**Hand-over after the visit to the coastal air-defence range**

The range needs a reusable, jet-powered pilotless target aircraft for missile and gun crews, with a handling trolley. Its present targets are lost after one flight. It will take 20 sets a year, and wants the first ones flying with its crews before the design is polished.

**Flight**
- Mach 0.6 at low level, 3 g turns at that speed, and an airframe good for 5 g.
- At least 170 kg of kerosene (0.80 kg/l).
- Two towed sub-targets per flight, each at least 1300 m behind. Under-wing equipment bolts on at the standard 14-inch (356 mm) pitch.
- There is no runway. It comes down on land or sea, floats until the boat arrives, and flies again. It must still come down safely if the radio link, the engine or the power to the controls fails.

**Given**
- The range supplies the turbojet: 4.2 kN, 65 kg, 1285 mm long, 326 mm across its casing, with lugs on its back and a 700 W generator.
- Ground power is 28 V DC.
- The tow bar is 1.5 m long with a 20 mm pin. People may lean on its end with 1 kN sideways.
- Launcher and booster come from another supplier, and their fittings will be agreed later.

**Ground**
- The set stands assembled in a shelter 6.3 m deep, through a door 3.3 m wide and 2.9 m high.
- Dry aircraft and trolley together: at most 750 kg, for the range's tail-lift.
- Range fitters reload and repair it with hand tools, in salt air.

**Price**
€350,000 a set without the engine. They would rather have damage their own fitters can mend than a finer finish.

**Our side**
We have the usual aircraft-equipment workshop: machining, sheet metal, welding, woodwork and assembly. Suppliers cover castings, forgings, mouldings, composites, extrusions, printing, rubber and circuit boards.

# The design

## What the flight asks of the airframe

I budget 440 kg for the dry aircraft, 190 kg for fuel and 50 kg for the booster: 680 kg at launch. The trolley gets 170 kg.

The range asks for 5 g and Mach 0.6. I size for 6 g and Mach 0.7, since a target dives.

- **Wing:** 680 × 6 × 9.81 = 40 kN. Each half gives 20 kN, about 0.48 m outside the root, so the root sees 9.6 kN m.
- **Main parachute:** 670 kg at 6 g is 39 kN. Float bag and second battery may bring it to 45 kN, the rating of its eye.
- **Drogue:** 34 kPa × 0.55 m² × 1.2 for shock = 22 kN.
- **Tow line:** about 1.2 kN of drag from body and line, an estimate.

## Where engine, fuel and parachutes go

| Question | Chosen | Rejected, and why |
|---|---|---|
| Engine | Pod under the belly | In the tail: its 1285 mm would stretch the 5.70 m fuselage to nearly 7 m, and the shelter has 6.3 m |
| Landing | Drogue, then main parachute | Skid landing: needs a strip |
| Wing joint | Skins and two spars run through | Two bolted halves: 9.6 kN m over a 73 mm deep root puts about 130 kN into the fittings |
| Tow reel | Inside the tow body | In the pylon: the drum is 138 mm across, the pylon 46 mm inside |
| Large shells | Spun, rolled or pressed aluminium | Glass-epoxy: hours of lay-up for each set, and a dent becomes a laminate repair |

The fuselage is a 420 mm tube: sealed equipment bay, tank, then a rear bay with smoke oil, floats and parachutes. The tailplane crosses above the barrel, so the parachute has a clear way out aft.

The tank skin is the fuselage skin. Its bulkheads reach 85 mm past both joints. That encloses about 253 litres, less some 11 for frames, longerons and conduit: 242 litres. Up to the filler it holds 238 litres, or 190 kg. A wall with two flap valves keeps fuel round the pick-up in a descent.

## A thin wing that carries 9.6 kN m

Between the cut-outs each skin is 500 mm wide, less two 24 mm slots for the spars, and 2 mm thick. At about 68 mm apart the skins give 61 cm³. The two 20 mm spars, 73 and 62 mm deep, add 31 cm³. The stress is 9.6 kN m / 92 cm³ = 104 MPa. Seven stringers keep the upper skin from buckling.

Outboard of 980 mm the rear spar bears the bending alone, at about 400 MPa, so the spars are 7075.

## Moving the surfaces

Four identical 28 V servos give 20 N m rated and 40 N m peak. I estimate 11 N m for a 3.5 g turn at Mach 0.7. On a 40 mm lever, 20 N m is 500 N in the pushrod, against 6.8 kN for its rod ends. At the 40 N m peak the 10 mm shaft sees 16 × 40 N m / (π × 10³ mm³) = 204 MPa, and more at its pin holes, so it is hardened 420 stainless. It turns in plastic bushes. Each surface sits on two reamed sleeves, because an extruded bore isn't straight enough for a bearing.

## Coming down with a dead aircraft

Two lock bolts release the tail cover. Each gives 600 N against about 290 N of friction. The cover frees a ribbon drogue, reefed in two stages. Fully open, its 2.8 m² pull 4.3 kN at 50 m/s, about the weight of the dry aircraft. A 2 kN actuator then draws the release pin, and the drogue pulls the main parachute out. Sixteen rivets hold the parachute's frame, at 45 / 16 = 2.8 kN each against 6 kN. The drogue pulls off centre on the last frame, and I estimate 4.9 kN on its nearest rivet.

Recovery has its own fuse ahead of the stop relay, so a fault in servos or fuel supply doesn't take it along.

## Letting out 1500 m of line

The drum's winding space is about 1.2 litres. In three equal lengths, the stepped fibre line fills about 81% of it, so each turn must bed between those below. A centrifugal brake holds 340 N at 3 m/s, which is 1 kW, and ram air from three scoops cools it. Pay-out takes 1500 / 3 = 500 s. A sprung bolt in the pylon takes the pull, and a cutter frees the line.

## Hanging the engine

Six M8 screws hold its lugs in a channel beam under the wing spars. The casing grows by up to 1.7 mm, so the cowls are fixed at the middle seam and slide in slots at their far ends. The lugs can't slide yet, as all six screws are countersunk: before release the rear lug needs slots and shoulder screws. The rear cowl and boat tail are stainless.

## Pieces and processes at 20 sets

| Pieces | Material | Process, and what it asks |
|---|---|---|
| Nose, forward shell, tail cover | 5052 | Spun: round, even wall |
| Barrels, hatch, tank band | 5052 | Rolled: one curvature |
| Wing and tail skins, saddle | 5052 | Pressed and trimmed |
| Bulkheads, nine equal ring frames | 6061 | Milled from plate |
| Main spars | 7075 | Laser blank, edges milled to section, then anodised and primed |
| Ribs, plates | 6061 | Laser: flat |
| Control surfaces | 6063 | Extruded: constant section |
| Tips, fairings, intake | PA12 | Powder-printed |
| Shafts | 420 stainless | Hardened and ground |
| Trolley | S235, S355 | Sawn, laser-cut, welded |

The price settles the fairings. Sixteen shapes would need sixteen moulds, paid for by 20 sets a year; printing needs none. One ring frame serves all nine stations for the same reason.

Bought: servos, lock bolts, electronics, battery, parachutes, reel brakes, wheels and fuel units.

## Wires and pipes past a full tank

Two 12 mm harnesses run through a sealed conduit in the tank to a terminal box, and single leads go on from there. The generator gives 25 A; servos at stall, fuel units and electronics take about 17 A. Fuel runs in 10 × 1 stainless pipe through pump, filter and valve. The rear bay floods, so its units are sealed.

## Building and reaching it

Trolley first, then tank, equipment bay and rear fuselage. The wing is built with the aileron servos on plates in its open middle, and bolted up with four M10. Engine, tail, parachutes and tow bodies follow.

A top hatch opens the fuel units, the saddle's tail the aileron links, and two side panels the tail servos. With a tip off, a hinge shaft draws out through the open end.

On the trolley, four pins lock the aircraft into its cradles. At full lock, 1 kN on the tow bar bends the steering lever to 290 MPa, so that is S355.

## Check against the brief

| Target | Verdict |
|---|---|
| Shelter and door | Met: 5.70 m long, 3.00 m wide, 2.59 m high, against 6.3, 3.3 and 2.9 m |
| 750 kg dry with trolley | Budget 610 kg; the pieces sum to about 655 kg. Within the limit on both; to be weighed with float bag and second battery, for which 95 kg are left |
| 170 kg fuel | Met: 190 kg |
| Mach 0.6 | Not shown: two tow lines leave 1.8 kN of the engine's 4.2 kN. The aircraft's drag is to be worked out, then tested |
| 3 g turns | To be tested; 11 N m estimated, 20 available |
| 5 g airframe | Wing root met by hand sums: 104 MPa at 6 g with 680 kg, or 5 g with 815 kg, against 130 MPa, where the upper skin buckles; the rest to be load-tested |
| Two sub-targets at 1300 m | Line length met: 1500 m each; winding and pay-out to be tested |
| 356 mm pitch, engine, 28 V, 20 mm pin | Met: posts 356 mm apart, a 28 V rail, a 21 mm pin hole. The 326 mm engine fits its 337 mm cowls, but its lugs need room to grow |
| 1 kN on the tow bar | Lever met: 290 MPa against 355 MPa. Its pivot screw takes about 30 kN, 8 mm from its block: without preload that is 1110 MPa in the 13 mm neck, over the 1080 MPa of class 12.9. A second plate must hold its head; welds to be worked out and tested |
| Land or sea, floating, reuse | Floating missed with a full tank. It hangs by its tail and lands on its nose: sink speed and the foam block's crush are to be worked out, the rest to be tested. Tank, bay and floats displace about 477 litres, or 489 kg of sea water, against 440 kg budgeted and perhaps 480 kg by the pieces' sum: narrow. A full tank makes that 670 kg, which sinks: an inflating bag must add 250 litres, or 256 kg. That is 75 kg more than the missing 181 kg, for the bag itself, the second battery and the guesses in this sum. The bag's place, gas bottle and release are to be worked out |
| Safe descent after a failure | Missed at low level with dead servos; the rest to be tested |
| Hand tools, salt air | Screwed access and mostly painted, plated, stainless or bare aluminium pieces; to be tested. Bare 7075 pits and cracks in sea water, so the spars and the parachute wall are anodised and primed after machining. The 420 shafts pit too, and need a more resistant steel |
| €350,000 | Not costed, nor are the hours for 20 sets a year: both are to be summed before release. Served by printed fairings, rolled barrels, common frames and one servo type |

Trade-offs, and what they leave open:
- With dead servos, recovery needs several hundred metres of height; how much is to be tested. At low level that is a crash, so a second battery, with a fuse of its own for each servo, must take over servos, autopilot and recovery in flight when the 28 V supply, a fuse or the stop relay fails; its mass, place and changeover circuit are to be worked out.
- At the servos' rated torque, full surface travel is available only up to about 100 m/s, and the servos need power to hold position.
- The parachute hangs on an M36 eye, rated to lift 4.6 t. A full aircraft of 670 kg makes 4.0 t at 6 g, over twice the 1.8 t of an M24 eye, and a break would drop it. The rest of the rating allows about 95 kg for float bag and second battery. Eye and wall still need a proof pull. The large eye leaves 25 litres of the bag for the parachute's 17 kg, so the packing is to be tried.
- The reels have no motor. A body let out can't be drawn in; cut free, it falls without a parachute. The range must say whether it may lose two a flight, or they need parachutes. A recovered line is rewound by hand.
- 27 kg of trim weights bring the dry centre of mass to about 48% of the mean chord. Stability needs flight proof.
- Large sheet edges are filed by hand.

Still missing from the model that follows:
- Second battery: no release without it.
- Float bag: no release for flights over the sea without it.
- Slots and shoulder screws for the engine's rear lug, a second plate for the steering's pivot screw, and a more resistant steel for the hinge shafts: no release without them.
- Booster fittings: to be agreed with their supplier.

design.py (build123d, millimetres) builds the pieces and their assembly, and ends with product, the parts list, where each made piece names the folder of its shop programs. Its other words: bodies: what moves as one, the first standing still; joins: how the copies of a body hold; joints: a tree, each at 0 in the pose drawn; stops: copies that meet at the end of a range; loops: pins that close a linkage; couples: gears, screws, belts and cables; rolls: how it runs on the floor; springs: their two ends; cables: drawn only; order: each copy with the way it comes from, and how far; show: about six seconds of the product at work; along: threaded on before the wire is fixed; yearly: how many are made in a year; spec: the ratings, loads, sizes and flows of such a product; drives: what moves each axis; balances: it walks, flies, swims or balances. Part 1 of 6:

FILE: design.py
"""In the aircraft's frame x points to port, y is the station aft of the nose tip and z the height over the fuselage axis.
An outline is a list of corners; a third number rounds the corner."""
import math
from collections import namedtuple
from functools import cache

from build123d import *


FORE, AFT, UP, DOWN, PORT, STARBOARD = (0, -1, 0), (0, 1, 0), (0, 0, 1), (0, 0, -1), (1, 0, 0), (-1, 0, 0)
SIDES = (1, -1)  # port, starboard
NOSE_HEIGHT, NOSE_DOWN = 1312, 2  # how the aircraft lies on its trolley
AIR = Pos(0, 0, NOSE_HEIGHT) * Rot(NOSE_DOWN, 0, 0)
BOND = 0.15  # epoxy line
SEAM = 0.5  # gap between neighbouring covers
EDGE_BREAK, LONG_BREAK = 0.3, 0.4  # on pieces too large to tumble, the cut edges that a hand meets are filed; along a span or a lip, and on the pan, a little more
PITCH = {3: 0.5, 4: 0.7, 5: 0.8, 6: 1, 8: 1.25, 10: 1.5, 12: 1.75, 14: 1.5, 16: 2, 20: 2.5, 36: 4}
CLEARANCE = {3: 3.4, 4: 4.5, 5: 5.5, 6: 6.6, 8: 9, 10: 11, 12: 13.5, 16: 17.5, 20: 22, 36: 39}
ACROSS_FLATS = {3: 5.5, 4: 7, 5: 8.5, 6: 10, 8: 13, 10: 16, 12: 18, 20: 30, 36: 55}  # also the head of a cap screw
CAP, SUNK, BUTTON, HEXAGON = "ISO4762", "ISO10642", "ISO7380", "ISO4017"
SUNK_HEAD, CENTRE_HOLE = 2.24, 3  # a countersunk head, in diameters; the depth of a centre hole

RADIUS, SKIN, BARREL_SEAM = 210, 4, 150
FIT, LEAD_IN = 0.2, 1.5  # round frames and bulkheads, for barrels that keep their girth within 1 mm
INSIDE, HATCH_SEAT = RADIUS - SKIN - FIT, RADIUS - SKIN - BOND
WELD_RELIEF = 6
# Frames and longerons are drilled with their barrel, and riveted to it with sealed flush rivets, set wet
RIVETS, RIVET_PLAY = {"Frame rivet": (6.4, 10.4, 14), "Longeron rivet": (4.8, 8.4, 7.2)}, 0.1  # shank, head, grip
FRAME_RIVETS = (22, 32, 66, 75, 105, 114, 122, 155)  # to each side; 16 of 6 kN bear the main parachute's 45 kN, and the drogue's 22 kN puts 4.9 kN on the nearest
LONGERON_RIVETS, LONGERON_PITCH = 15, 120
# The forward shell's mouth is wider than its O-ring, so that the screw holes pass clear; a ramp behind them then squeezes the ring by 15%
SEAL, SEAL_GROOVE, SEAL_ROW = (404, 3.55), 4.8, 23.5
SEAL_STEP, SEAL_RAMP, SEAL_RAMP_ANGLE = 1, 17, 15
SEALANT_PORT, SEALANT_PORTS = 2, 12  # the groove on a bulkhead's tank side is injected with sealant, port by port, until it shows at the next
BAND, BAND_SECTION = 2425, (70, 1.5)  # the strap round the tank
PATCH, PATCH_STATION, PATCH_ANGLE = (56, 1), 1762, -69  # the round cover behind the front joint
NOSE, NOSE_WALL = [(0, 0), (28, 0, 36), (100, 255, 2500), (140, 450)], 3
JOINTS, COVER_JOINT, LENGTH = (1715, 3500), 5330, 5700
SHELL = [(65, 412), (129, 412, 10), (137.2, 452, 8), (141.3, 457, 8), (186, 690, 2900), (RADIUS - SEAL_STEP, 1330, 12000),
         (RADIUS - SEAL_STEP, JOINTS[0] - SEAL_RAMP - SEAL_STEP / math.tan(math.radians(SEAL_RAMP_ANGLE)), 5), (RADIUS, JOINTS[0] - SEAL_RAMP, 9), (RADIUS, JOINTS[0] - SEAM)]
NOSE_ROW, NOSE_SCREWS, JOINT_ROW, JOINT_SCREWS = 434, 12, 11, 24
CRUSH, CRUSH_CORE = (60, 400), [(0, 60), (8, 60), (45, 400), (0, 400)]  # the foam block in the nose
BAY_PLATE, AIR_PORT, AIR_HOSE, STATIC_PORTS = (160, 3), 8, 6, (1500, 105)  # the front of the sealed bay, and the pitot and static ports
BULKHEAD_WIDTH, BULKHEAD_WEB, BULKHEAD_RIM = 60, 15, 16
BULKHEAD_NECK, NECK_RADIUS = 55, 196  # it carries the web beyond the spigot, into the dry bay
BULKHEAD_HOLES = [(x * 133, z * 55) for x in SIDES for z in SIDES]
BULKHEAD_FACE = BULKHEAD_WIDTH / 2 + BULKHEAD_NECK  # the dry face, from the joint; the tank between the two holds 242 litres, and takes 190 kg up to its filler
PORT_HEIGHT, PORT_THREAD, FUEL_PIPE = 168, 14, 10  # fuel ports M14 x 1.5, for stainless pipe 10 x 1
CONDUIT, CONDUIT_WALL, CONDUIT_HEIGHT, CONDUIT_OUT, HARNESS, HARNESS_X = 40, 2, 100, 16, 12, 8
SUPPORTS, HOIST, WING_FRAMES, TAIL_FRAMES = (1800, 4400), 2610, (2750, 3030), (4960, 5275)
BAFFLE_FRAME, SMOKE_FRAME = 2220, 4000
FRAMES = [SUPPORTS[0], BAFFLE_FRAME, HOIST, *WING_FRAMES, SMOKE_FRAME, SUPPORTS[1], *TAIL_FRAMES]
FRAME_WIDTH, FRAME_BORE, FRAME_CIRCLE = 30, 150, 160
FRAME_WINDOWS, WINDOW_RADII = [(17, 37), (53, 80), (100, 127), (143, 160)], (161, 196)
DIAGONALS = (45, 135, 225, 315)
LONGERON, LONGERON_LENGTH = (30, 20, 3), 1700  # width, depth, wall
LONGERON_STARTS = ((sum(JOINTS) - LONGERON_LENGTH) / 2, 3590)
DISC, BAFFLE, CHUTE_WALL = 172, 2, 15  # radius of the plates on the frames, and their thicknesses
FLAP_VALVE, FLAP_ANGLE, BREATHER, BREATHER_ANGLE = 24, 150, 16, 27  # in the wall of the collector, the last 64 litres of the tank
FLOAT, FLOAT_LENGTH = 340, SUPPORTS[1] - SMOKE_FRAME - FRAME_WIDTH - 2 * BOND
PAD, PAD_AHEAD, PAD_FACE, PAD_SLOPE = (240, 44), 78, 224, 18  # the support pads: length and height, nose to stud, outer face, sloping ends
STUD, STUD_LENGTH, STUD_COLLAR, STUD_THREAD, STUD_REACH = 30, 58, (40, 10), 16, 44
LUG, LUG_HEIGHT, LUG_EYE, LUG_REACH, LUG_FLATS, LUG_COLLAR = 32, 42, 16, 30, 16, 8  # for a 1.5 t shackle: pin 13, jaw 19
FILLER, FILLER_NECK, FILLER_FLANGE = 2050, 70, 92
CONE, MAST, BLADE, SOCKETS = (44, 42), 1389, (5215, 194), (4250, 60)  # antennas and sockets
CONES = (1290, 1226, 4250)
RIVET_NUT, RIVET_NUT_HEAD, MAST_SPIGOT = (10.9, 19), (16, 1.5), 16  # M8, in a hole of 11
HATCH, HATCH_LENGTH, HATCH_SWEEP, HATCH_CORNER, HATCH_LAP = 3680, 220, 56, 30, 20  # on top, over the fuel units and the terminal box
HATCH_GASKET, HATCH_SQUEEZE = 1, 0.2
BAY_DRAIN, BAY_DRAINS, BAY_VENTS = 10, (3537, 4022, 4440, 4982), (110, (3580, 3940))  # a drain behind the bulkhead and each frame but the last, two vents in the port flank
HATCH_SCREWS = [(x * angle, y * station) for angle, station in ((25, 55), (10, 100)) for x in SIDES for y in SIDES]
GLANDS, TAIL_GLANDS, FUEL_WAY = range(3705, 3946, 40), (4660, 4700), 5  # the fuel pipe has a union in one of the belly's holes
COVER_RADIUS = RADIUS - 0.5  # so that its spigot slides freely in the rolled barrel
COVER = [(0, 0), (182, 0, 165), (COVER_RADIUS, 270, 1100), (COVER_RADIUS, LENGTH - COVER_JOINT - SEAM)]  # from the tail end forward
SPIGOT, SPIGOT_RADIUS, SPIGOT_WALL, STIFFENER, STIFFENER_WALL = (5292, 5365), COVER_RADIUS - SKIN - BOND, 3, 5345, 4
LINER_WALL, PLUNGER, RISER_ROOM, CORD = 1.5, 18, (66, 136), (8, 7)
TOGGLE, TOGGLE_X, TOGGLE_RECESS = 19.8, 120, (90, 70, 25)  # two toggles in the open end of the main parachute's bag
# First stage: a ribbon drogue on the release pin, reefed so that it may open at any speed: 22 kN at Mach 0.7 and 300 m, or 5.5 g of the lightest aircraft.
# Its two cutters free the next stages under 150 and 100 m/s, even in a dive. Fully open it pulls 4.3 to 5.8 kN, when 2 kN draws the pin
RELEASE, RELEASE_X, RELEASE_AXIS, RELEASE_PIN, RELEASE_STROKE = (40, (-55, 32), 46), 174, 28, (14, -33, 13.5), 20
RELEASE_HOLES = (13.5, 20)
EYE, EYE_WIRE, EYE_COLLAR, EYE_THREAD = 126, 28, (75, 26), (36, 54)  # DIN 580 M36, 4.6 t, for an opening shock of 6 g
# The electric lock bolt: friction takes up to 360 N under a tow body in flight, and 290 N at the parachute cover
SHOT_BODY, SHOT_AXIS, SHOT_HOLES, SHOT_OUT, SHOT_BOLT, SHOT_STROKE = (24, 46, 40), 15, (17, 18), 9, 10, 10
LATCH_RADIUS = 196.5
TRIM, TRIM_BORE, TRIM_CIRCLE, TRIM_COUNT = (236, 20), 110, 90, 5  # they bring the dry centre of mass ahead of the middle of the wing's mean chord

# Equipment bay, all of it
CHASSIS, CHASSIS_WIDTH, CHASSIS_FLOOR, CHASSIS_TOP, SHEET = (845, JOINTS[0] - BULKHEAD_FACE), 306, -85, 70, 3
REST, REST_PLATE, REST_PLAY = 865, 4, 0.4
BUFFER = (25, 20)
BUFFERS = [(side * 115, y) for side in SIDES for y in (910, 1230, 1550)]
TRAY, TRAY_WIDTH, TRAY_SHEET = (875, 1575), 284, 5
# A lined jaw round each end of the tray takes launch, opening and landing shocks (5.5 kN at 20 g), before the buffers are sheared by a quarter
TRAY_STOP, STOP_BITE, STOP_GAP, STOP_LINER = (250, 35, 37), 10, 2.5, 3
STOP_SCREWS = [(side * 100, y) for side in SIDES for y in (-18, 3)]
TRAY_TOP = CHASSIS_FLOOR + SHEET + BUFFER[1] + TRAY_SHEET
FOOT, FOOT_INSET, SOCKET = 4, 7, (16, 12)
BATTERY, AUTOPILOT, RADIO, GYRO, BEACON = (200, 200, 165), (200, 100, 110), (66, 100, 60), (66, 100, 80), (50, 60, 45)
TERMINALS, VALVE, FILTER, PUMP, CONTROLLER, SMOKE = (150, 50, 45), (52, 52, 70), (60, 60, 100), (64, 64, 110), (50, 60, 45), (200, 160)
BOARD, BOARD_STATION, STANDOFF = (240, 120, 2), 1495, 10
BOARD_HOLES = [(x, y) for y, reach in ((-55, 115), (55, 100)) for x in (-reach, 0, reach)]
BOARD_PLUGS = {"Battery": (-90, -40), "isolator": (-6, -44), "Receiver": (-25, -44), "Gyro unit": (14, -44), "Transmitter": (32, -44), "Autopilot": (72, -44),
               "power": (-75, 42), "signals": (60, 44)}
BOARD_FUSES = [(-95, -19), (-95, 14), (-50, -20), (-70, 26), (-47, 26), (-25, 12), (-40, -20)]
PLUG_PEGS = {"Battery": (10.73, 2.45), "power": (19.42, -2.33)}  # of the Mini-Fit Sr and the Mega-Fit header
FUEL_PLATE, TERMINAL_PORTS = 8, [(x, y) for y in (-11, 11) for x in range(-64, 65, 16)]

# Wing, tailplane and fin. Each has its own frame: x along the span, y aft from the straight trailing edge, z through the thickness
FOIL = [(0, 0), (0, 0.0042, 0.005), (0.09, 0.0235, 0.45), (0.45, 0.037, 4.2), (1, 0)]  # inside the skin, in chords
Surface = namedtuple("Surface", "chord sweep span skin root hinge flap spars")
WING = Surface(1220, 0.65, 1500, 2, 85, -165, (170, 700), [(-760, -740, 480), (-480, -460, 980), (-204, -184, 1465)])
TAIL = Surface(805, 0.655, 885, 1.5, 25, -110, (70, 702), [(-475, -455, 420), (-160, -140, 850)])
FIN = Surface(800, 0.775, 800, 1.5, 60, -110, (82, 602), [(-470, -455, 330), (-155, -140, 765)])  # spars: faces and end
WING_HEIGHT, WING_EDGE, TAIL_HEIGHT, TAIL_EDGE, FIN_EDGE = -290, 3500, 292, 5425, 5440
TIP, TIP_PLUG, TIP_THIN = 20, 15, 0.65
TIP_SCREW_WELL = (6, 4)  # one screw into the rear spar holds a tip, which comes off to let the hinge shaft out
# Both wing skins run through from tip to tip between these stations, and pass the root's 9.6 kN m at 6 g with the spars, at 100 MPa
CARRY_THROUGH, CARRY_CORNER, SPAR_SLOT = (-900, -400), 40, (188, 24)
# Under the upper skin: station, inner and outer end. They leave panels 90 wide, which buckle at 130 MPa
STRINGER, STRINGERS = (5, 15, 11), {"Nose stringer": (-835, 0, 480), "Front stringer": (-655, 0, 720), "Middle stringer": (-565, 0, 720),
                                    "Main stringer": (-375, 95, 980), "Rear stringer": (-290, 95, 980)}
SPAR_GAP, SPAR_FILLET, SPAR_STOCK = 0.1, 6, 1.5  # a spar's edges are milled to the section, after the laser has left this stock
RIB, HINGE_RIB, PYLON_RIB = 6, 10, 20
# The wing's rear spar alone bears the 820 N m that the outer panel gives at 6 g, at 400 MPa; nose spar and edge strip close the skins into a box
NOSE_SPAR, NOSE_SPAR_SHARE, EDGE_STRIP, TIP_RIB = 4, 0.95, (-30, -10), 1220  # the nose spar stands at this share of the chord
ROOT_RIBS, TAIL_BAY = (150, 60, 72), 56  # where the first ribs stand, and the half width that the tailplane's skins leave open
WING_BOLTS, SPAR_SOLE, CRADLE, KEEL_PAD = 48, 38, 74, 20
TAIL_BOLTS, POST_TOP, POST_FOOT, POST = 32, 24, 48, 22
FIN_BOLTS, FIN_FOOT = [(side * 13, z) for side in SIDES for z in (-54, 12)], (-64, 52)
CABLE_HOLE, CABLE_RUN, CABLE_DROP = 14, -250, (713.5, -320)
GROMMET, GROMMET_HOLE, GROMMET_GROOVE, GROMMET_DROP = (6, 12), 9, 3, 21.75  # bore and flange; where it sits under the chord

# Controls, all of them
SHAFT, SHAFT_PLAY, BUSH, BUSH_FLANGE, END_PLAY, CROSS_PIN, PIN_INSET = 10, 0.04, 12, (18, 1), 0.3, 4, 30
SHAFT_WAY, SLEEVE, SLEEVE_SEAT = 11.2, (12, 45), (12.1, 46)  # the extruded bore is loose; a surface sits on two sleeves, bonded in line on its shaft
PULLER = (5, 8)  # a thread in each shaft's outer end, by which a rod draws it out through the open tip
LEVER, LEVER_WIDTH, LEVER_HUB, LEVER_TIP = 40, 12, 11, 7
LINK_WASHER, ROD, ROD_THREAD = 1.6, 10, 18
PINS = {"Aileron pin": 24, "Tail pin": 16, "Lever pin": 20, "Handwheel pin": 24, "Brake pin": 30}
SPRING_PIN = (0.8, 0.75, 0.48)  # wall, taper, slot
PUSHROD, RUDDER_ROD = 160, 240
SERVO, SERVO_AHEAD, SERVO_OUT = (46, 112, 42), 23, 24
SERVO_FACE_HOLES = [(side * 17, y) for side in SIDES for y in (-17, 83)]
SERVO_SIDE_HOLES = [(y, z) for y in (-8, 74) for z in (-33, -9)]
PLATE, SERVO_PLATE = 10, 60  # thickness of the servo plates, and how far out the aileron's stands
DECK_TOP, DECK_WIDTH, DECK_SCREWS = 226, 110, 18
AILERON_RANGE, ELEVATOR_RANGE, RUDDER_RANGE = 20, 20, 15  # full travel takes 11 N m at 75 m/s; at Mach 0.7, 3.5 g takes 2 degrees and 11 N m
ROD_END_FEMALE_D = 6  # bore in the ball (H7)
ROD_END_FEMALE_TH = 6  # thread
ROD_END_FEMALE_B = 9  # ball width
ROD_END_FEMALE_C = 6.75  # eye width
ROD_END_FEMALE_HEAD = 18  # eye diameter
ROD_END_FEMALE_BALL = 12.7  # ball diameter
ROD_END_FEMALE_H = 30  # ball's centre to the end of the shank
ROD_END_FEMALE_TL = 12  # thread length
ROD_END_FEMALE_NECK = 10  # shank diameter
ROD_END_FEMALE_AF = 11  # hexagon across flats
ROD_END_FEMALE_HEX = 5  # hexagon length

SADDLE_WALL, SADDLE_DEPTH, SADDLE_LIP = 2, 350, (51, 56)  # the lip lies on the fuselage between these angles from the bottom
SADDLE_NOSE = [(1736, 210.3, 135), (1850, 226, 135), (2000, 253, 135), (2150, 280, 135), (2300, 311, 135), (2450, 340, 135), (2540, 348.5, 135),
               (2600, SADDLE_DEPTH, 135)]  # station, depth inside, half width
SADDLE_TAIL = [(3320, SADDLE_DEPTH, 135), (3380, 348, 135), (3480, 335, 133), (3620, 312, 122), (3800, 299, 104), (4000, 286, 88), (4200, 265, 72),
               (4330, 240, 68), (4430, 210.3, 68)]
PAN, PAN_HOLE, PAN_BORE = (2330, 3502), 3250, 44
PAN_COLLAR, DRAIN, PAN_DRAINS, SADDLE_DRAINS = (50, 16), 8, (75, 2640), [(0, 3750), (62, 3520), (-62, 3520)]  # what leaks runs overboard, and not down to the engine
SADDLE_SCREWS = (3560, 3820, 4080, 4340)
PEDESTAL = [(190, 4440, 5468, 67, 0), (245, 4500, 5461, 66.5, 0), (292, 4575, 5457, 65, 0),  # height, front, back, half width, likeness to the fin
            (318, 4622, 5455, 57, 0.3), (344, 4663, 5453, 38, 0.8), (372, 4694, 5451, 28.5, 1)]
PEDESTAL_PLAN = [(0.97, 0.52, 0.17), (0.89, 0.88, 0.31), (0.77, 0.99, 0.53), (0.6, 1, 0.85), (0.42, 1, 1), (0.25, 0.88, 0.97), (0.1, 0.62, 0.77), (0.025, 0.32, 0.43)]
PEDESTAL_WALL, PEDESTAL_SEAMS = 5, (4800, 5130)
BEARERS, BEARER, ACCESS_ROWS = (4815, 4910), (32, 228, 262), (DECK_TOP - PLATE / 2, 254)  # two forks on the barrel hold the access panels' front halves
ACCESS_SCREWS = [*((y, x, DECK_WIDTH / 2, z) for y, heads in zip(BEARERS, ((64.4, 62.4), (66.6, 66))) for x, z in zip(heads, ACCESS_ROWS)),  # station, head, seat, height
                 *((y, 66.3, DECK_WIDTH / 2, ACCESS_ROWS[0]) for y in (5005, 5060, 5141)), (5275, 64.5, POST_FOOT, ACCESS_ROWS[0])]

# Engine pod, in its own frame from the intake's lip
POD = Pos(0, 1965, -566) * Rot(-2, 0, 0)
POD_RADIUS, POD_LENGTH, POD_SEAMS, COWL, COWL_SLOT, COWL_ROW = 170, 1520, (378, 802, 1226), 1.5, 90, 16
COWL_ANGLES, COWL_OPENING = (40, 95, 150, 210, 265, 320), math.degrees(math.asin(COWL_SLOT / 2 / POD_RADIUS))
THROAT, ENGINE_FACE, INTAKE_WALL = 98, 250, 4
INTAKE = [(120, ENGINE_FACE - SEAM), (THROAT, 70, 200), (THROAT, 0, 5), (115, 0, 11), (POD_RADIUS - SEAM, 200, 650), (POD_RADIUS - SEAM, POD_SEAMS[0])]
BOAT_TAIL = [(114, 0), (122, 0, 4), (POD_RADIUS, 210, 450), (POD_RADIUS, POD_LENGTH - POD_SEAMS[2] - SEAM)]  # from the nozzle forward
BLANK_RIM, BLANK_CUP, BLANK_DEPTH, BLANK_BAR, BLANK_LEAN = 104, 72, 45, 10, 15
BLANK_SEAL, BLANK_GROOVE = (24, 32, 5), 3.4  # a sponge strip, squeezed by a third
ENGINE_RADIUS, ENGINE_RING, ENGINE_SHAFT = 163, 64, 50
ENGINE_PLAY = 0.35  # under the closed cowls, which slide on
ENGINE_PUMP = (70, 840, 1030, 200)  # the engine's own pressure pump and metering unit, between its lugs: width, from, to, top
ENGINE_PORTS = [(x, 1205) for x in (-18, 0, 18)]  # smoke oil, fuel and the harness
BEAM, BEAM_SECTION, BEAM_TOP = (2480, 3320), (96, 50, 8), -SADDLE_DEPTH - SADDLE_WALL
ENGINE_PINS, ENGINE_PIN_HEIGHT = (2610, 2670, 3115), BEAM_TOP - 32
FAIRING, FAIRING_SEAMS, FAIRING_WALL, FAIRING_STEP = (2185, 3618), (2560, 3240), 3, -405
FAIRING_HALF, FAIRING_ENDS = BEAM_SECTION[0] / 2 + FAIRING_WALL, (130, 290)
SHIELD, FAIRING_FLOOR, SHIELD_SCREWS = 1.5, 6, [(side * x, y) for side in SIDES for x, y in ((30, 3350), (16, 3540))]
SKID, SKID_SECTION = (370, 1235), (50, 45)
# Cowls and skid are fixed at the pod's middle seam; at their far ends they slide under shoulder screws, as the casing grows by up to 1.7 mm
COWL_SHOULDER, COWL_SLIDE = (5.5, 1.6, 8.5, 2.4, 6), (11, 5.8)  # DIN 923 M4: shoulder, its length, head, its height, thread; the slot
SKID_SHOULDER, SKID_SLIDE, SKID_ENDS = (8, 50, 13, 5.5, 11), 12, (POD_SEAMS[0] + 60, POD_SEAMS[2] - 60)  # ISO 7379 M6, under a large washer

# Tow pylons, and tow bodies in their own frames from the nose
PYLON, PYLON_CHORD, PYLON_TOP, PYLON_BOTTOM, PYLON_WALL = 730, (2830, 3420), -320, -498, 2
PYLON_PLAN = [(0.1, 590), (23, 470, 4), (23, PYLON_WALL, 22)]  # inside the wrap, from its leading edge
SUSPENSION = 356  # the standard pitch of 14 inches
PYLON_POSTS, PYLON_PAD, PYLON_POST = (2915, 2915 + SUSPENSION), 30, (25, 7)
KEEL, KEEL_BOTTOM, BRACES, BRACE = 12, -486, (2975, 2975 + SUSPENSION), 20
TOW_POINT, PLUG_STATION, CUTTER = 3064, 3219, (30, 60, 22)  # the line pulls over the tow body's centre of mass
TOW_LUG, TOW_LUG_STATION, TOW_LUG_THREAD, SHIM, LUG_PAD = 20, 3136, 36, 1, (40, 90, 15)  # the stowed body hangs on this lug
SHELF, SHELF_POSTS, SHELF_RISE, SHELF_TUBE = (2 * (PYLON_PLAN[1][0] - BOND), 120, 8), 48, 80, (16, 4.5)
DOOR, DOOR_SCREWS = (76, 102, 5), 28  # a door in each flank, through which the line's eye is put on its pin
FAIRLEAD, FAIRLEAD_LENGTH, FAIRLEAD_COLLAR, FAIRLEAD_PITCH = 20, 34, (30, 5), 1.5  # the line leaves 20 mm below the rear brace
EYE_SEAT, TOW_EYE_SIZE, FORK = 12.2, (26, 32), (16, 42, 8, 32)  # the clevis: width, length, pin, and the pin's place
TOW_BOLT, TOW_BOLT_THREAD, TOW_BOLT_TRAVEL = 12, (8, 14), 10
TOW_SPRING = (5.6, 32, 5, 61, 55)  # wire, outside, coils, free, fitted: 560 to 1500 N, round a steady 1200
TOW_NOSE_STATION, TOW_HEIGHT, TOW_RADIUS, TOW_WALL = 1820, -592, 90, 3
TOW_JOINTS, TOW_LENGTH, SHELL_SWEEP = (378, 970, 1630, 2290), 2420, 180 - math.degrees(SEAM / TOW_RADIUS)
TOW_NOSE = [(0, 0), (9, 0, 10), (TOW_RADIUS, 150, 420), (TOW_RADIUS, TOW_JOINTS[0] - SEAM)]
TOW_TAIL = [(0, 0), (TOW_RADIUS, 0, 70), (TOW_RADIUS, TOW_LENGTH - TOW_JOINTS[3] - SEAM)]
TOW_RING, TOW_RING_WEB, TOW_ROW, TOW_SCREWS = 50, 8, 12, 6
TOW_FIN, TOW_FIN_PLAN, SHOE = 4, [(1930, 90.5), (2180, 310, 8), (2240, 310, 5), (2240, 90.5)], (2030, 2230)
SHOE_BASE, SHOE_SCREWS = 93, [(side * 15, y) for side in SIDES for y in (2055, 2205)]
SCOOP, SCOOP_STATION, SCOOP_ANGLES, SCOOP_FOOT = [(18, 0), (18, 35, 60), (4, 75)], 1180, (52, -52, 180), (48, 88, 1.5)
SCOOP_WALL, AIR_HOLE, AIR_INLET, AIR_OUTLETS = 2.5, 26, 28, (18, (1530, 1570))  # 0.15 kg/s of ram air through the reel bay
SLED, SLED_TOP, REEL, LINE_LEVEL = (112, 10), -53, 1420, 8  # the reel and all round it
DRUM, DRUM_CORE, DRUM_FLANGES, DRUM_HEIGHT, DRUM_WASHER, FRICTION_DISC = 138, 40, (8, 4), 100, (24, 2), (110, 30, 3)
AXLE, AXLE_THREAD, DRUM_BUSH, GOVERNOR, GOVERNOR_BACK, LENS, SCORER = 20, 26, (26, 20), (70, 90, 95), 17, (150, 22), (100, 260)
SENSOR, SENSOR_STATION = (12, 14, 16, 0.8), 700  # four pressure sensors lie flush round the body: thread, length, rim
GOVERNOR_FINS, GOVERNOR_FIN = range(16, 81, 8), (22, 2)  # it brakes the body's own 340 N, 1 kW, and runs 90 K over the air
PAY_OUT = 250

# Trolley, on the floor
TRESTLES = [(AIR * Pos(0, y, 0)).position for y in SUPPORTS]  # the middle between each pair of studs
FRAME_TOP, BOX_WALL = 385, 4
FRONT_BEAM, REAR_BEAM, RAIL = (990, 70, 100), (1020, 70, 80), (50, 80)
RAIL_X, STUB, FLANGE, FLANGE_BOLTS = 460, 234, (80, 150, 12), (24, 58)
LEG, LEG_WALL, LEG_FEET, LEG_TOP = 60.3, 3.6, (460, 472), 262
STRUT, STAY, STRUT_WALL, STRUT_FEET, STAY_FOOT, NODE = 57, 48.3, 3, (145, 95), 225, 780
GUSSET, GUSSETS = 5, [(1070, 275, 235), (985, 300, 265)]
HEAD_PLATE, HEAD_X, HEAD_DROP, CRADLE_PLATE, CRADLE_X = (100, 120, 12), 272, 27, (90, 62, 20), 260
CRADLE_FOOT, CRADLE_BOLTS = 10, (36, 45)
KEEPER, KEEPER_GRIP, KEEPER_HEIGHT, KEEPER_PULL = 10, 80, 47.6, 100  # a pin over each stud holds the aircraft down
TIE_RING, TIE_LUG, TIE_EYE = (92, 8), (40, 50, 10), (20, 357, 12)  # the eye: behind the hanger, height, bore
CORNER_BRACE, CORNER_REACH, CORNER_HEIGHT = 40, 145, 355
RING_LUG, RING_EYE, RING = 10, (343, 35, 13), (70, 10)  # the eye: x, depth under the head plate, bore
WHEEL, TYRE_WIDTH, HUB, WHEEL_AXLE, WHEEL_X, TRAIL = 400, 104, 70, 25, (650, 685), 45
HANGER, HANGER_WIDTH, HANGER_FOOT, AXLE_BOSS, AXLE_SPIGOT = 20, 100, 140, (60, 75), 30
KINGPIN, KINGPIN_X, KINGPIN_SLEEVE, KINGPIN_BUSH, KINGPIN_WELL = 35, 390, 54, (39, 26, 47, 2), (48, 12)
BEAM_PAD, KNUCKLE, CIRCLIP = (145, 70, 10), (145, 20), (33, 41, 1.5)
FLAT, FLAT_BAR, LEVER_BAR, STEERING_ARM, DRAWBAR, STEERING_RANGE = 9.5, 40, 50, 235, 370, 15
PIVOT_BLOCK, STOP_PLATE, CLEVIS = (85, 50, 22), (104, 16), (70, 62, 10)
LEVER_DEPTH, PIVOT, PIVOT_THREAD, STOP_HORNS = 15, (20, 16), (16, 22), 124  # 1 kN across a tow bar of 1.5 m at full lock gives 290 MPa in lever and horn
BRAKE_POST, BRAKE_ARM, BRAKE_SCREW, BRAKE_PAD, BRAKE_GAP, HANDWHEEL = 40, (520, 50, 20), 20, (90, 8), 5, (130, 655)
BRAKE_SQUEEZE, BRAKE_LIFT = 12, 15  # how far the pad goes into the tyre, and up until its pin meets the arm

# Screws: standard, thread, length. Nuts: standard, thread, height, locking collar
SCREWS = {
    "Nose screw": (SUNK, 4, 8), "Joint screw": (SUNK, 5, 14), "Frame screw": (CAP, 5, 14), "Wall screw": (CAP, 5, 30), "Chassis screw": (CAP, 5, 10),
    "Trim bolt": (CAP, 8, 120), "Hatch screw": (SUNK, 4, 10), "Tray screw": (CAP, 6, 10), "Board screw": (CAP, 3, 6),
    "Fuel plate screw": (CAP, 5, 14), "Unit screw": (CAP, 5, 10),
    "Servo plate screw": (CAP, 5, 35), "Wing bolt": (CAP, 10, 150), "Bracket screw": (CAP, 4, 55), "Tail bolt": (CAP, 8, 130),
    "Fin bolt": (CAP, 6, 30), "Deck screw": (CAP, 5, 30), "Servo screw": (SUNK, 4, 16), "Link screw": (CAP, 6, 20), "Access screw": (SUNK, 4, 25),
    "Beam bolt": (CAP, 10, 35), "Engine screw": (SUNK, 8, 25), "Intake screw": (BUTTON, 4, 12), "Cowl screw": (BUTTON, 4, 8),
    "Skid screw": (BUTTON, 6, 55), "Fairing screw": (SUNK, 4, 8), "Shield screw": (BUTTON, 4, 16), "Pylon bolt": (CAP, 10, 190),
    "Brace screw": (CAP, 5, 20), "Cutter screw": (CAP, 5, 30), "Shelf screw": (CAP, 6, 100), "Tow screw": (SUNK, 4, 8), "Shoe screw": (BUTTON, 3, 8),
    "Sled screw": (CAP, 5, 20), "Governor screw": (CAP, 5, 10), "Hub screw": (CAP, 8, 16), "Latch screw": (CAP, 5, 10),
    "Release screw": (CAP, 8, 65), "Stop screw": (CAP, 5, 12), "Tip screw": (CAP, 3, 40), "Saddle screw": (BUTTON, 4, 8), "Door screw": (BUTTON, 4, 10),
    "Rail bolt": (HEXAGON, 10, 40), "Cradle bolt": (HEXAGON, 10, 25),
}
NUTS = {
    "Riser nut": ("ISO4032", 36, 31, 0), "Trim nut": ("ISO10511", 8, 6.8, 2.4), "Buffer nut": ("ISO10511", 6, 5.2, 1.8),
    "Jam nut": ("ISO4035", 6, 3, 0),
    "Shield nut": ("ISO10511", 4, 3.2, 1.8), **dict.fromkeys(("Lug nut", "Drum nut"), ("ISO10511", 12, 10.8, 3.6)),
    "Rail nut": ("ISO10511", 10, 8.4, 3), "Axle nut": ("ISO10511", 20, 17, 7),
}


# ---- Tools of the drawing


def shifted(corners, by):
    """The open outline that runs parallel to the given one, on its left."""
    ways = [(Vector(b[:2]) - Vector(a[:2])).normalized() for a, b in zip(corners, corners[1:])]
    result = []
    for corner, a, b in zip(corners, ways[:1] + ways, ways + ways[-1:]):
        point = Vector(corner[:2]) + Vector(UP).cross(a + b) * (by / (1 + a.dot(b)))
        result.append((point.X, point.Y, *(r - math.copysign(1, a.cross(b).Z) * by for r in corner[2:])))
    return result


def rounded(corners):
    """The edges of an open outline."""
    with BuildLine() as line:
        FilletPolyline([c[:2] for c in corners], radius=[c[2] for c in corners[1:-1]])
    return line.edges()


def wall(corners, thickness):
    """The section of a sheet that lies on the left of an open outline."""
    other = shifted(corners, thickness)
    return Face(Wire([*rounded(corners), *rounded(other), *(Edge.make_line(corners[i][:2], other[i][:2]) for i in (0, -1))]))


def outline(*corners):
    """The face inside a closed outline."""
    face = Face(Wire.make_polygon([c[:2] for c in corners]))
    for x, y, radius in (c for c in corners if len(c) == 3):
        face = face.fillet_2d(radius, [face.vertices().sort_by_distance((x, y, 0))[0]])
    return face


def mirrored(*corners):
    """A half outline, followed by its mirror image about the upright axis."""
    return [*corners, *((-c[0], *c[1:]) for c in reversed(corners) if c[0])]


def polar(radius, angle):
    """The point that lies so many degrees clockwise from the top."""
    return radius * math.sin(math.radians(angle)), radius * math.cos(math.radians(angle))


def spread(count, first=0):
    return [first + 360 * i / count for i in range(count)]


def aim(point, way, across=None):
    """The place at a point whose z axis runs the given way."""
    return Plane(point, x_dir=across, z_dir=way).location


def around(angles, *places):
    return [Rot(0, angle, 0) * place for place in places for angle in angles]


def each(frames, *places):
    return [frame * place for frame in frames for place in places]


def on_skin(corners, station):
    """The place on top of a body of revolution, square to its skin."""
    ray = Axis((0, station, 0), PORT)
    edge, point = next((e, p) for e in rounded(corners) for p in e.find_intersection_points(ray))
    way = edge.tangent_at(point)
    return Pos(0, station, point.X) * Rot(math.degrees(math.atan(way.X / way.Y)), 0, 0)


def on(piece, *names):
    """The places of other pieces, as the first copy of this one sees them."""
    return [AT[piece][0].inverse() * place for name in names for place in AT[name]]


def feet(size):
    """The four screw places on the foot of a boxed unit."""
    return [Pos(x * (size[0] / 2 - FOOT_INSET), y * (size[1] / 2 + FOOT_INSET), FOOT) for x in SIDES for y in SIDES]


def block(xs, ys, zs, mode=Mode.ADD):
    with Locations((min(xs), min(ys), min(zs))):
        Box(max(xs) - min(xs), max(ys) - min(ys), max(zs) - min(zs), align=Align.MIN, mode=mode)


def rod(diameter, start, end, places=(Pos(),), mode=Mode.ADD):
    """A cylinder along the z axis of each place."""
    with Locations(*each(places, Pos(0, 0, (start + end) / 2))):
        Cylinder(diameter / 2, abs(end - start), mode=mode)


def drill(places, diameter, depth, above=0.5):
    rod(diameter, -depth, above, places, Mode.SUBTRACT)


def turned(*corners, axis=Axis.Z):
    """The solid that a closed outline of radii and heights sweeps."""
    with BuildPart() as solid:
        with BuildSketch(Plane.XZ if axis == Axis.Z else Plane.XY):
            add(outline(*corners))
        revolve(axis=axis)
    return solid.part


def cut(tool, places):
    with Locations(*places):
        add(tool, mode=Mode.SUBTRACT)


def tap(places, size, reach):
    """Blind holes for screws that reach so deep: the thread, the core drill's run-out and its point."""
    thread, core = reach + 1.5 * PITCH[size], (size - PITCH[size]) / 2
    floor = thread + 2 * PITCH[size]
    cut(turned((0, 0.5), (size / 2, 0.5), (size / 2, -thread), (core, -thread), (core, -floor), (0, -floor - 0.6 * core)), places)


def filed(part, edges, steps=1, size=EDGE_BREAK, stroke=60):
    """The sliver that a file takes off an unbroken run of square edges, from end to end, in strokes of so many steps."""
    run, sections = Wire(edges), []
    for k in range(steps + 1):
        point, along = run @ (k / steps), run % (k / steps)
        edge = min(edges, key=lambda e: e.distance_to(point))
        normals = [face.normal_at(point) for face in part.faces() if edge in face.edges()]
        a, b = sorted(normals, key=lambda n: n.cross(normals[0] + normals[1]).dot(along))
        u, v = ((p * p.dot(q) - q).normalized() * size for p, q in ((a, b), (b, a)))
        point += along * size * ((k == steps) - (k == 0))
        sections.append(Wire.make_polygon([point + 2 * u - v, point + 2 * v - u, point - u - v]))
    return Compound([Solid.make_loft(sections[k:k + stroke + 1], steps == 1) for k in range(0, steps, stroke)])


def break_rims(tube):
    """The outer edges at both ends of a tube."""
    chamfer(tube.edges().filter_by(GeomType.CIRCLE).group_by(SortBy.RADIUS)[-1], EDGE_BREAK)


def break_outline(sheet):
    """All round the outside of a rolled sheet."""
    chamfer(sheet.faces().sort_by(SortBy.AREA)[-1].outer_wire().edges(), EDGE_BREAK)


def break_plate(plate):
    """All round both faces of a flat plate."""
    chamfer(plate.faces().sort_by(SortBy.AREA)[-2:].edges(), EDGE_BREAK)


def break_mouth(shell, corner):
    """The edge of a spun shell at a corner of its outline."""
    chamfer(min(shell.edges().filter_by(GeomType.CIRCLE), key=lambda e: math.dist((e.radius, e.arc_center.Y), corner)), EDGE_BREAK)


def break_ends(bar, axis):
    """All round both sawn ends of a bar."""
    ends = bar.faces().sort_by(axis)
    chamfer([*ends[0].outer_wire().edges(), *ends[-1].outer_wire().edges()], EDGE_BREAK)


def centre_hole(height, way=UP):
    """What the lathe's tailstock leaves in the end of a slender piece."""
    cut(turned((0, 0), (CENTRE_HOLE * math.tan(math.radians(30)), 0), (0, -CENTRE_HOLE)), [aim((0, 0, height), way)])


def clear(piece, screw):
    """Clearance holes, sunk if need be, for the screws that pass through a piece."""
    standard, size, length = SCREWS[screw]
    head, bore = SUNK_HEAD * size / 2 + 0.1, CLEARANCE[size] / 2
    mouth = [(head + 1, 1), (bore, bore - head)] if standard == SUNK else [(bore, 1)]
    cut(turned((0, 1), *mouth, (bore, -length), (0, -length)), on(piece, screw))


def blind(piece, screw):
    """Blind tapped holes for the screws that end in a piece."""
    tap(on(piece, screw), *SCREWS[screw][1:])


def through(piece, screw, beyond=6):
    """Holes tapped right through for the screws that end in a piece."""
    _, size, length = SCREWS[screw]
    drill(on(piece, screw), size, length + beyond)


def rivet_holes(piece, rivet, sunk=False):
    shank, head, grip = RIVETS[rivet]
    bore = (shank + RIVET_PLAY) / 2
    mouth = [(head / 2 + 1, 1), (bore, bore - head / 2)] if sunk else [(bore, 1)]
    cut(turned((0, 1), *mouth, (bore, -grip - 1), (0, -grip - 1)), on(piece, rivet))


def hexagon(across_flats, start, end, mode=Mode.ADD):
    add(Solid.extrude(Face(Wire.make_polygon([(*polar(across_flats / math.sqrt(3), a), start) for a in spread(6, 30)])), (0, 0, end - start)), mode=mode)


# ---- Places

FRAME_FRONT, FRAME_BACK = -FRAME_WIDTH / 2, FRAME_WIDTH / 2
DRY_FACE = JOINTS[1] + BULKHEAD_FACE
CONDUIT_ENDS = (CHASSIS[1] - CONDUIT_OUT, DRY_FACE + CONDUIT_OUT)
CHUTE_FACE = TAIL_FRAMES[0] + FRAME_FRONT
LAST_FACE = TAIL_FRAMES[1] + FRAME_BACK
HATCH_TOP = HATCH_SEAT + HATCH_GASKET - HATCH_SQUEEZE + SKIN
WINDOW_CIRCLE, TOGGLE_STATION = sum(WINDOW_RADII) / 2, LAST_FACE + RELEASE_AXIS


def bolt_circle(station, way, radius=FRAME_CIRCLE):
    return around(DIAGONALS, aim((0, station, radius), way))


AT = {  # where each copy lies: the aircraft's pieces in its own frame, the trolley's on the floor
    "Nose cap": [Pos()],
    "Crush block": [Pos()],
    "Forward shell": [Pos()],
    "Nose screw": around(spread(NOSE_SCREWS, 15), on_skin(NOSE, NOSE_ROW)),
    "Trim weight": [Pos(0, SHELL[0][1] + SKIN + i * TRIM[1], 0) for i in range(TRIM_COUNT)],
    "Trim bolt": bolt_circle(SHELL[0][1], FORE, TRIM_CIRCLE),
    "Trim nut": bolt_circle(SHELL[0][1] + SKIN + TRIM_COUNT * TRIM[1], AFT, TRIM_CIRCLE),
    "Chassis rest": [Pos(0, REST, 0)],
    "Bay plate": [aim((0, SHELL[0][1], 0), FORE)],
    "Air port": [aim((0, 0, 0), FORE), *around((STATIC_PORTS[1], -STATIC_PORTS[1]), on_skin(SHELL, STATIC_PORTS[0]))],
    "Tank barrel": [Pos(0, JOINTS[0], 0)],
    "Tank band": [Pos(0, BAND, 0)],
    "Tank patch": [Pos(0, PATCH_STATION, 0) * Rot(0, PATCH_ANGLE, 0)],
    "Rear barrel": [Pos(0, JOINTS[1] + SEAM, 0)],
    **dict.fromkeys(("Hatch frame", "Hatch gasket", "Hatch cover"), [Pos(0, HATCH, 0)]),
    "Hatch screw": [Rot(0, angle, 0) * Pos(0, HATCH + y, HATCH_TOP) for angle, y in HATCH_SCREWS],
    "Bulkhead": [Pos(0, JOINTS[0], 0), Pos(0, JOINTS[1], 0) * Rot(0, 0, 180)],
    "Joint seal": [aim((0, JOINTS[0] - SEAL_ROW, 0), AFT)],
    "Joint screw": around(spread(JOINT_SCREWS, 180 / JOINT_SCREWS), *(Pos(0, y + row, RADIUS) for y in JOINTS for row in (-JOINT_ROW, JOINT_ROW))),
    "Ring frame": [Pos(0, y, 0) * Rot(0, 90 if y == HOIST else 0, 0) for y in FRAMES],
    "Longeron": around(DIAGONALS, *(Pos(0, y, 0) for y in LONGERON_STARTS)),
    "Baffle": [Pos(0, BAFFLE_FRAME + FRAME_BACK, 0)],
    "Collector wall": [Pos(0, WING_FRAMES[1] + FRAME_BACK, 0)],
    "Flap valve": around((FLAP_ANGLE, -FLAP_ANGLE), aim((0, WING_FRAMES[1] + FRAME_BACK + BAFFLE, WINDOW_CIRCLE), AFT)),
    "Conduit": [aim((0, CONDUIT_ENDS[0], CONDUIT_HEIGHT), AFT)],
    "Conduit bush": [aim((0, y, CONDUIT_HEIGHT), way, PORT) for y, way in zip(CONDUIT_ENDS, (FORE, AFT))],
    "Port plug": [aim((0, CHASSIS[1], -PORT_HEIGHT), FORE), aim((0, DRY_FACE, PORT_HEIGHT), AFT)],
    "Vent valve": [aim((0, CHASSIS[1], PORT_HEIGHT), FORE)],
    "Hose fitting": [aim((0, DRY_FACE, -PORT_HEIGHT), AFT)],
    "Fuel filler": [Pos(0, FILLER, 0)],
    "Hoist lug": [Pos(0, HOIST, RADIUS)],
    "Support pad": around((90, -90), *(Pos(0, y, 0) for y in SUPPORTS)),
    "Support stud": around((90, -90), *(Pos(0, y, PAD_FACE) for y in SUPPORTS)),
    "Cone antenna": [on_skin(SHELL, CONES[0])],
    "Rod antenna": [Pos(0, CONES[2], RADIUS)],
    "Belly antenna": around([180], on_skin(SHELL, CONES[1])),
    "Vent mast": around([180], on_skin(SHELL, MAST)),
    "Blade antenna": around(BLADE[1:], Pos(0, BLADE[0], RADIUS)),
    "Ground socket": around((SOCKETS[1], -SOCKETS[1]), Pos(0, SOCKETS[0], RADIUS)),
    "Cable gland": [*around([180], *(Pos(0, y, RADIUS) for y in GLANDS if y != GLANDS[FUEL_WAY])), *(Pos(0, y, RADIUS) for y in TAIL_GLANDS)],
    "Fuel union": around([180], Pos(0, GLANDS[FUEL_WAY], RADIUS)),
    "Float": [aim((0, y + FRAME_BACK + BOND, 0), AFT) for y in (SMOKE_FRAME, SUPPORTS[1])],
    "Smoke unit": [aim((0, SMOKE_FRAME + FRAME_FRONT, 0), FORE, PORT)],
    "Parachute wall": [Pos(0, CHUTE_FACE - CHUTE_WALL, 0)],
    "Riser eye": [aim((0, CHUTE_FACE, 0), AFT, UP)],
    "Riser": [aim((0, CHUTE_FACE, 0), AFT, PORT)],
    "Riser nut": [aim((0, CHUTE_FACE - CHUTE_WALL, 0), FORE)],
    **dict.fromkeys(("Parachute liner", "Main parachute"), [Pos(0, CHUTE_FACE, 0)]),
    **dict.fromkeys(("Release body", "Release pin"), [aim((RELEASE_X, LAST_FACE, 0), AFT, STARBOARD)]),
    "Release screw": [aim((RELEASE_X + x * RELEASE_HOLES[0], LAST_FACE + RELEASE[2], z * RELEASE_HOLES[1]), AFT) for x in SIDES for z in SIDES],
    "Drogue lashing": [Pos(TOGGLE_X, TOGGLE_STATION, 0)],
    "Parachute cover": [Pos(0, LENGTH, 0) * Rot(0, 0, 180)],
    "Drogue": [Pos(0, LENGTH, 0) * Rot(0, 0, 180)],
    "Cover spigot": [Pos(0, SPIGOT[0], 0)],
    "Cover stiffener": [Pos(0, STIFFENER, 0)],
    "Ejector": bolt_circle(LAST_FACE, AFT)[::2],

    "Frame screw": [*(p for y in (BAFFLE_FRAME, WING_FRAMES[1]) for p in bolt_circle(y + FRAME_BACK + BAFFLE, AFT)),
                    *bolt_circle(SMOKE_FRAME + FRAME_FRONT - FOOT, FORE)],
    "Wall screw": bolt_circle(CHUTE_FACE - CHUTE_WALL, FORE),
    "Equipment chassis": [Pos(0, CHASSIS[1], 0)],
    "Chassis screw": [aim((x, CHASSIS[1] - SHEET, z), FORE) for x, z in BULKHEAD_HOLES],
    "Equipment tray": [Pos(0, TRAY[0], TRAY_TOP)],
    **dict.fromkeys(("Buffer foot", "Buffer rubber", "Buffer head"), [Pos(x, y, CHASSIS_FLOOR + SHEET) for x, y in BUFFERS]),
    "Buffer nut": [aim((x, y, CHASSIS_FLOOR), DOWN) for x, y in BUFFERS],
    **dict.fromkeys(("Tray stop", "Stop liner"), [Pos(0, y, CHASSIS_FLOOR + SHEET) * Rot(0, 0, turn) for y, turn in zip(TRAY, (0, 180))]),
    "Tray screw": [Pos(x, y, TRAY_TOP) for x, y in BUFFERS],
    "Battery": [Pos(0, 1300, TRAY_TOP)],
    "Autopilot": [Pos(0, 1105, TRAY_TOP)],
    "Gyro unit": [Pos(0, 960, TRAY_TOP)],
    "Receiver": [Pos(-72, 960, TRAY_TOP)],
    "Transmitter": [Pos(72, 960, TRAY_TOP)],
    "Junction board": [Pos(0, BOARD_STATION, TRAY_TOP + STANDOFF)],
    "Board standoff": [Pos(x, BOARD_STATION + y, TRAY_TOP) for x, y in BOARD_HOLES],
    "Board screw": [Pos(x, BOARD_STATION + y, TRAY_TOP + STANDOFF + BOARD[2]) for x, y in BOARD_HOLES],
    "Fuel plate": [Pos(0, DRY_FACE, 0)],
    "Fuel plate screw": [aim((x, DRY_FACE + FUEL_PLATE, z), AFT) for x, z in BULKHEAD_HOLES],
    **{name: [aim((x, DRY_FACE + FUEL_PLATE, z), AFT, PORT)]
       for name, x, z in (("Terminal box", 0, 30), ("Fuel pump", -78, -75), ("Fuel filter", 0, -75), ("Fuel valve", 78, -75))},
    **{name: [aim((x, DRY_FACE + FUEL_PLATE, 106), AFT, UP)] for name, x in (("Beacon", -72), ("Engine controller", 72))},
}
TRAY_UNITS = {"Battery": BATTERY, "Autopilot": AUTOPILOT, "Gyro unit": GYRO, "Receiver": RADIO, "Transmitter": RADIO}
FUEL_UNITS = {"Terminal box": TERMINALS, "Fuel valve": VALVE, "Fuel filter": FILTER, "Fuel pump": PUMP, "Beacon": BEACON, "Engine controller": CONTROLLER}
UNITS = {**TRAY_UNITS, **FUEL_UNITS}
AT["Unit screw"] = [p for name, size in UNITS.items() for p in each(AT[name], *feet(size))]
AT["Stop screw"] = each(AT["Tray stop"], *(aim((x, y, -SHEET), DOWN) for x, y in STOP_SCREWS))
AT["Frame rivet"] = each(AT["Ring frame"], *around([side * angle for side in SIDES for angle in FRAME_RIVETS], Pos(0, 0, RADIUS)))
AT["Longeron rivet"] = each(AT["Longeron"], *(Pos(0, LONGERON_LENGTH / 2 + (i - (LONGERON_RIVETS - 1) / 2) * LONGERON_PITCH, RADIUS) for i in range(LONGERON_RIVETS)))
AT["Rivet nut"] = [place for name in ("Cone antenna", "Rod antenna", "Belly antenna", "Vent mast", "Blade antenna") for place in AT[name]]
COVER_LATCHES = around((0, 180), aim((0, LAST_FACE, -LATCH_RADIUS), AFT, PORT))

WINGS = [Pos(0, WING_EDGE, WING_HEIGHT) * Rot(0, turn, 0) for turn in (0, 180)]
TAILS = [Pos(0, TAIL_EDGE, TAIL_HEIGHT) * Rot(0, turn, 0) for turn in (0, 180)]
FINS = [Pos(0, FIN_EDGE, TAIL_HEIGHT) * Rot(0, -90, 0)]
SURFACES = (("Wing", WING, WINGS), ("Tailplane", TAIL, TAILS), ("Fin", FIN, FINS))
AILERON_HINGE, ELEVATOR_HINGE, RUDDER_HINGE = WING_EDGE + WING.hinge, TAIL_EDGE + TAIL.hinge, FIN_EDGE + FIN.hinge
DECK = (TAIL_EDGE + TAIL.spars[0][1], TAIL_EDGE + TAIL.spars[1][0])
RUDDER_DECK, ELEVATOR_AXIS = DECK_TOP + SERVO[2], DECK_TOP + SERVO[0] / 2
ELEVATOR_SERVO = ELEVATOR_HINGE - math.sqrt(PUSHROD**2 - (ELEVATOR_AXIS + 2 * LEVER - TAIL_HEIGHT) ** 2)
LEVER_GAP = BUSH_FLANGE[1]
SERVO_LEVERS = [*(aim((s * (SERVO_PLATE + PLATE + LEVER_GAP), AILERON_HINGE - PUSHROD, WING_HEIGHT), (s, 0, 0), UP) for s in SIDES),
                aim((POST + LEVER_GAP, ELEVATOR_SERVO, ELEVATOR_AXIS), PORT, UP),
                aim((0, RUDDER_HINGE - RUDDER_ROD, RUDDER_DECK + LEVER_GAP + LEVER_WIDTH), DOWN, STARBOARD)]
SHAFT_LEVERS = [*each([Pos(0, PUSHROD, 0)], *SERVO_LEVERS[:2]), aim((POST + LEVER_GAP, ELEVATOR_HINGE, TAIL_HEIGHT), PORT, DOWN),
                Pos(0, RUDDER_ROD, 0) * SERVO_LEVERS[3]]
LEVERS = [lever for pair in zip(SERVO_LEVERS, SHAFT_LEVERS) for lever in pair]
BALLS = each(LEVERS, Pos(LEVER, 0, LEVER_WIDTH + LINK_WASHER + ROD_END_FEMALE_B / 2))
ROD_ENDS = [aim(ball.position, ball.position - other.position, Plane(ball).z_dir.cross(ball.position - other.position))
            for ball, other in ((ball, BALLS[i ^ 1]) for i, ball in enumerate(BALLS))]
SERVOS = [*(aim((s * SERVO_PLATE, AILERON_HINGE - PUSHROD, WING_HEIGHT), (s, 0, 0), (0, 0, s)) for s in SIDES),
          aim((POST, ELEVATOR_SERVO, ELEVATOR_AXIS), PORT, DOWN), aim((0, RUDDER_HINGE - RUDDER_ROD, RUDDER_DECK), UP, STARBOARD)]
SHAFT_ENDS = {"Aileron shaft": (SERVO_PLATE - 2, WING.flap[1] + HINGE_RIB + 2), "Elevator shaft": (-TAIL.flap[1] - HINGE_RIB - 2, TAIL.flap[1] + HINGE_RIB + 2),
              "Rudder shaft": (RUDDER_DECK - PLATE - TAIL_HEIGHT - 2, FIN.flap[1] + HINGE_RIB + 2)}


def hinge_ribs(s):
    return [Pos(s.flap[0] - HINGE_RIB, s.hinge, 0), Pos(s.flap[1], s.hinge, 0)]


def hinge_bushes(s):
    return [aim((s.flap[0], s.hinge, 0), PORT), aim((s.flap[1], s.hinge, 0), STARBOARD)]


def flap_pins(s, pin):
    return [Pos(x, s.hinge, PINS[pin] / 2) for x in (s.flap[0] + PIN_INSET, s.flap[1] - PIN_INSET)]


def flap_ends(s):
    """The two ends of a control surface on its hinge line, looking inward."""
    gap = BUSH_FLANGE[1] + END_PLAY
    return [aim((s.flap[0] + gap, s.hinge, 0), PORT, UP), aim((s.flap[1] - gap, s.hinge, 0), STARBOARD, UP)]


def tip_screw(s):
    return aim((s.span - TIP_SCREW_WELL[1], sum(s.spars[-1][:2]) / 2, 0), PORT)


def nose_line(s, x):
    """The front face of the nose spar, at a place along the span."""
    return NOSE_SPAR_SHARE * (s.sweep * x - s.chord)


def nose_spar_place(s):
    return Pos(s.root + 5, nose_line(s, s.root + 5), 0) * Rot(0, 0, math.degrees(math.atan(NOSE_SPAR_SHARE * s.sweep)))


AT |= {
    **dict.fromkeys(("Upper wing skin", "Lower wing skin", "Front spar", "Main spar"), WINGS[:1]),
    **{name: [WINGS[0], WINGS[0] * Pos(-2 * x - RIB, 0, 0)] for x, names in (
        (ROOT_RIBS[0], ("Root nose rib", "Root middle rib", "Root rear rib")), (WING.spars[0][2], ("Inner nose rib", "Inner rear rib"))) for name in names},
    **{name: [WINGS[0] * Pos(0, y, 0) * Rot(0, 0, turn) for turn in (0, 180)[:2 if start else 1]] for name, (y, start, _) in STRINGERS.items()},
    **dict.fromkeys(("Rear spar", "Outer rib", "Tip rib", "Wing tip"), WINGS),
    **{f"{name} nose filling": frames for name, _, frames in SURFACES},
    "Tip screw": [place for _, s, frames in SURFACES for place in each(frames, tip_screw(s))],
    **{f"{name} nose spar": each(frames, nose_spar_place(s)) for name, s, frames in SURFACES},
    **{f"{name} edge strip": frames for name, _, frames in SURFACES},
    "Shaft sleeve": [place for _, s, frames in SURFACES for place in each(frames, *flap_ends(s))],
    **dict.fromkeys(("Pylon nose rib", "Pylon rear rib"), [Pos(side * PYLON, WING_EDGE, WING_HEIGHT) for side in SIDES]),
    "Grommet": [Pos(side * CABLE_DROP[0], WING_EDGE + CABLE_DROP[1], WING_HEIGHT - GROMMET_DROP) for side in SIDES] + [AT["Bay plate"][0] * Pos(0, 0, BAY_PLATE[1] / 2)],
    "Wing hinge rib": each(WINGS, *hinge_ribs(WING)),
    "Aileron": each(WINGS, Pos(0, WING.hinge, 0)),
    "Aileron shaft": each(WINGS, aim((0, WING.hinge, 0), PORT, UP)),
    "Servo plate": [Pos(side * (SERVO_PLATE + PLATE / 2), WING_EDGE, WING_HEIGHT) for side in SIDES],
    "Servo plate screw": [aim((x * (SERVO_PLATE + PLATE / 2), WING_EDGE + WING.spars[1][0], WING_HEIGHT + z * 14), FORE) for x in SIDES for z in SIDES],
    "Wing bolt": [aim((side * WING_BOLTS, y, WING_HEIGHT - SPAR_SOLE), DOWN) for y in WING_FRAMES for side in SIDES],
    **dict.fromkeys(("Tailplane skin", "Tailplane counter skin", "Tailplane root rib", "Tailplane rib", "Tailplane tip"), TAILS),
    **dict.fromkeys(("Tail front spar", "Tail rear spar"), TAILS[:1]),
    **dict.fromkeys(("Fin starboard skin", "Fin port skin", "Fin front spar", "Fin rear spar", "Fin root rib", "Fin rib", "Fin tip"), FINS),
    "Tail hinge rib": [*each(TAILS, *hinge_ribs(TAIL)), *each(FINS, *hinge_ribs(FIN))],
    "Elevator": each(TAILS, Pos(0, TAIL.hinge, 0)),
    "Elevator shaft": each(TAILS[:1], aim((0, TAIL.hinge, 0), PORT, UP)),
    "Rudder": each(FINS, Pos(0, FIN.hinge, 0)),
    "Rudder shaft": each(FINS, aim((0, FIN.hinge, 0), PORT, UP)),
    "Rudder bracket": [Pos(0, RUDDER_HINGE, RUDDER_DECK)],
    "Bracket screw": [aim((side * 12, RUDDER_HINGE + BUSH, RUDDER_DECK - PLATE / 2), AFT) for side in SIDES],
    "Tail bolt": [Pos(x, y, TAIL_HEIGHT + POST_TOP) for x, y in ((TAIL_BOLTS, TAIL_FRAMES[0]), (-TAIL_BOLTS, TAIL_FRAMES[0]), (0, TAIL_FRAMES[1]))],
    "Fin bolt": [aim((x, y, TAIL_HEIGHT + z), way) for y, way in ((TAIL_EDGE + TAIL.spars[0][0], FORE), (FIN_EDGE + FIN.spars[1][1], AFT)) for x, z in FIN_BOLTS],
    "Tail deck": [Pos(0, DECK[0], DECK_TOP)],
    "Deck screw": [aim((side * DECK_SCREWS, TAIL_EDGE + y, DECK_TOP - PLATE / 2), way) for y, way in ((TAIL.spars[0][0], FORE), (TAIL.spars[1][1], AFT)) for side in SIDES],
    "Hinge bush": [*each(WINGS, *hinge_bushes(WING), aim((SERVO_PLATE + PLATE, WING.hinge, 0), PORT)), *each(TAILS, *hinge_bushes(TAIL)),
                   *each(FINS, *hinge_bushes(FIN)), Pos(0, RUDDER_HINGE, RUDDER_DECK)],
    "Aileron pin": each(WINGS, *flap_pins(WING, "Aileron pin")),
    "Tail pin": [*each(TAILS, *flap_pins(TAIL, "Tail pin")), *each(FINS, *flap_pins(FIN, "Tail pin"))],
    "Servo": SERVOS,
    "Servo output": [aim(servo.position, Plane(servo).z_dir, Plane(lever).x_dir) for servo, lever in zip(SERVOS, SERVO_LEVERS)],
    "Servo screw": [*each(SERVOS[:2], *(Pos(x, y, PLATE) for x, y in SERVO_FACE_HOLES)),
                    *each(SERVOS[2:3], *(aim((SERVO[0] / 2 + PLATE, y, z), PORT) for y, z in SERVO_SIDE_HOLES)),
                    *each(SERVOS[3:], *(aim((x, y, -SERVO[2] - PLATE), DOWN) for x, y in SERVO_FACE_HOLES))],
    "Lever": LEVERS,
    "Lever pin": each(LEVERS, aim((0, PINS["Lever pin"] / 2, LEVER_WIDTH / 2), AFT, UP)),
    "Link washer": each(LEVERS, Pos(LEVER, 0, LEVER_WIDTH)),
    "Link screw": each(BALLS, Pos(0, 0, ROD_END_FEMALE_B / 2)),
    "Rod end ball": ROD_ENDS,
    "Rod end": ROD_ENDS,
    "Jam nut": each(ROD_ENDS, aim((0, 0, -ROD_END_FEMALE_H), DOWN)),
    "Pushrod": each(ROD_ENDS[:6:2], Pos(0, 0, -PUSHROD / 2)),
    "Rudder pushrod": each(ROD_ENDS[6:7], Pos(0, 0, -RUDDER_ROD / 2)),
    **dict.fromkeys(("Saddle fairing", "Saddle tail", "Belly pan", "Pedestal nose", "Pedestal tail", "Port access panel", "Starboard access panel",
                     "Port fin fillet", "Starboard fin fillet"), [Pos()]),
    "Saddle screw": around([180 + side * sum(SADDLE_LIP) / 2 for side in SIDES], *(Pos(0, y, RADIUS + BOND + SADDLE_WALL) for y in SADDLE_SCREWS)),
    "Pan collar": [Pos(0, PAN_HOLE, BOND - SADDLE_DEPTH)],
    "Panel bearer": [Pos(0, y, 0) for y in BEARERS],
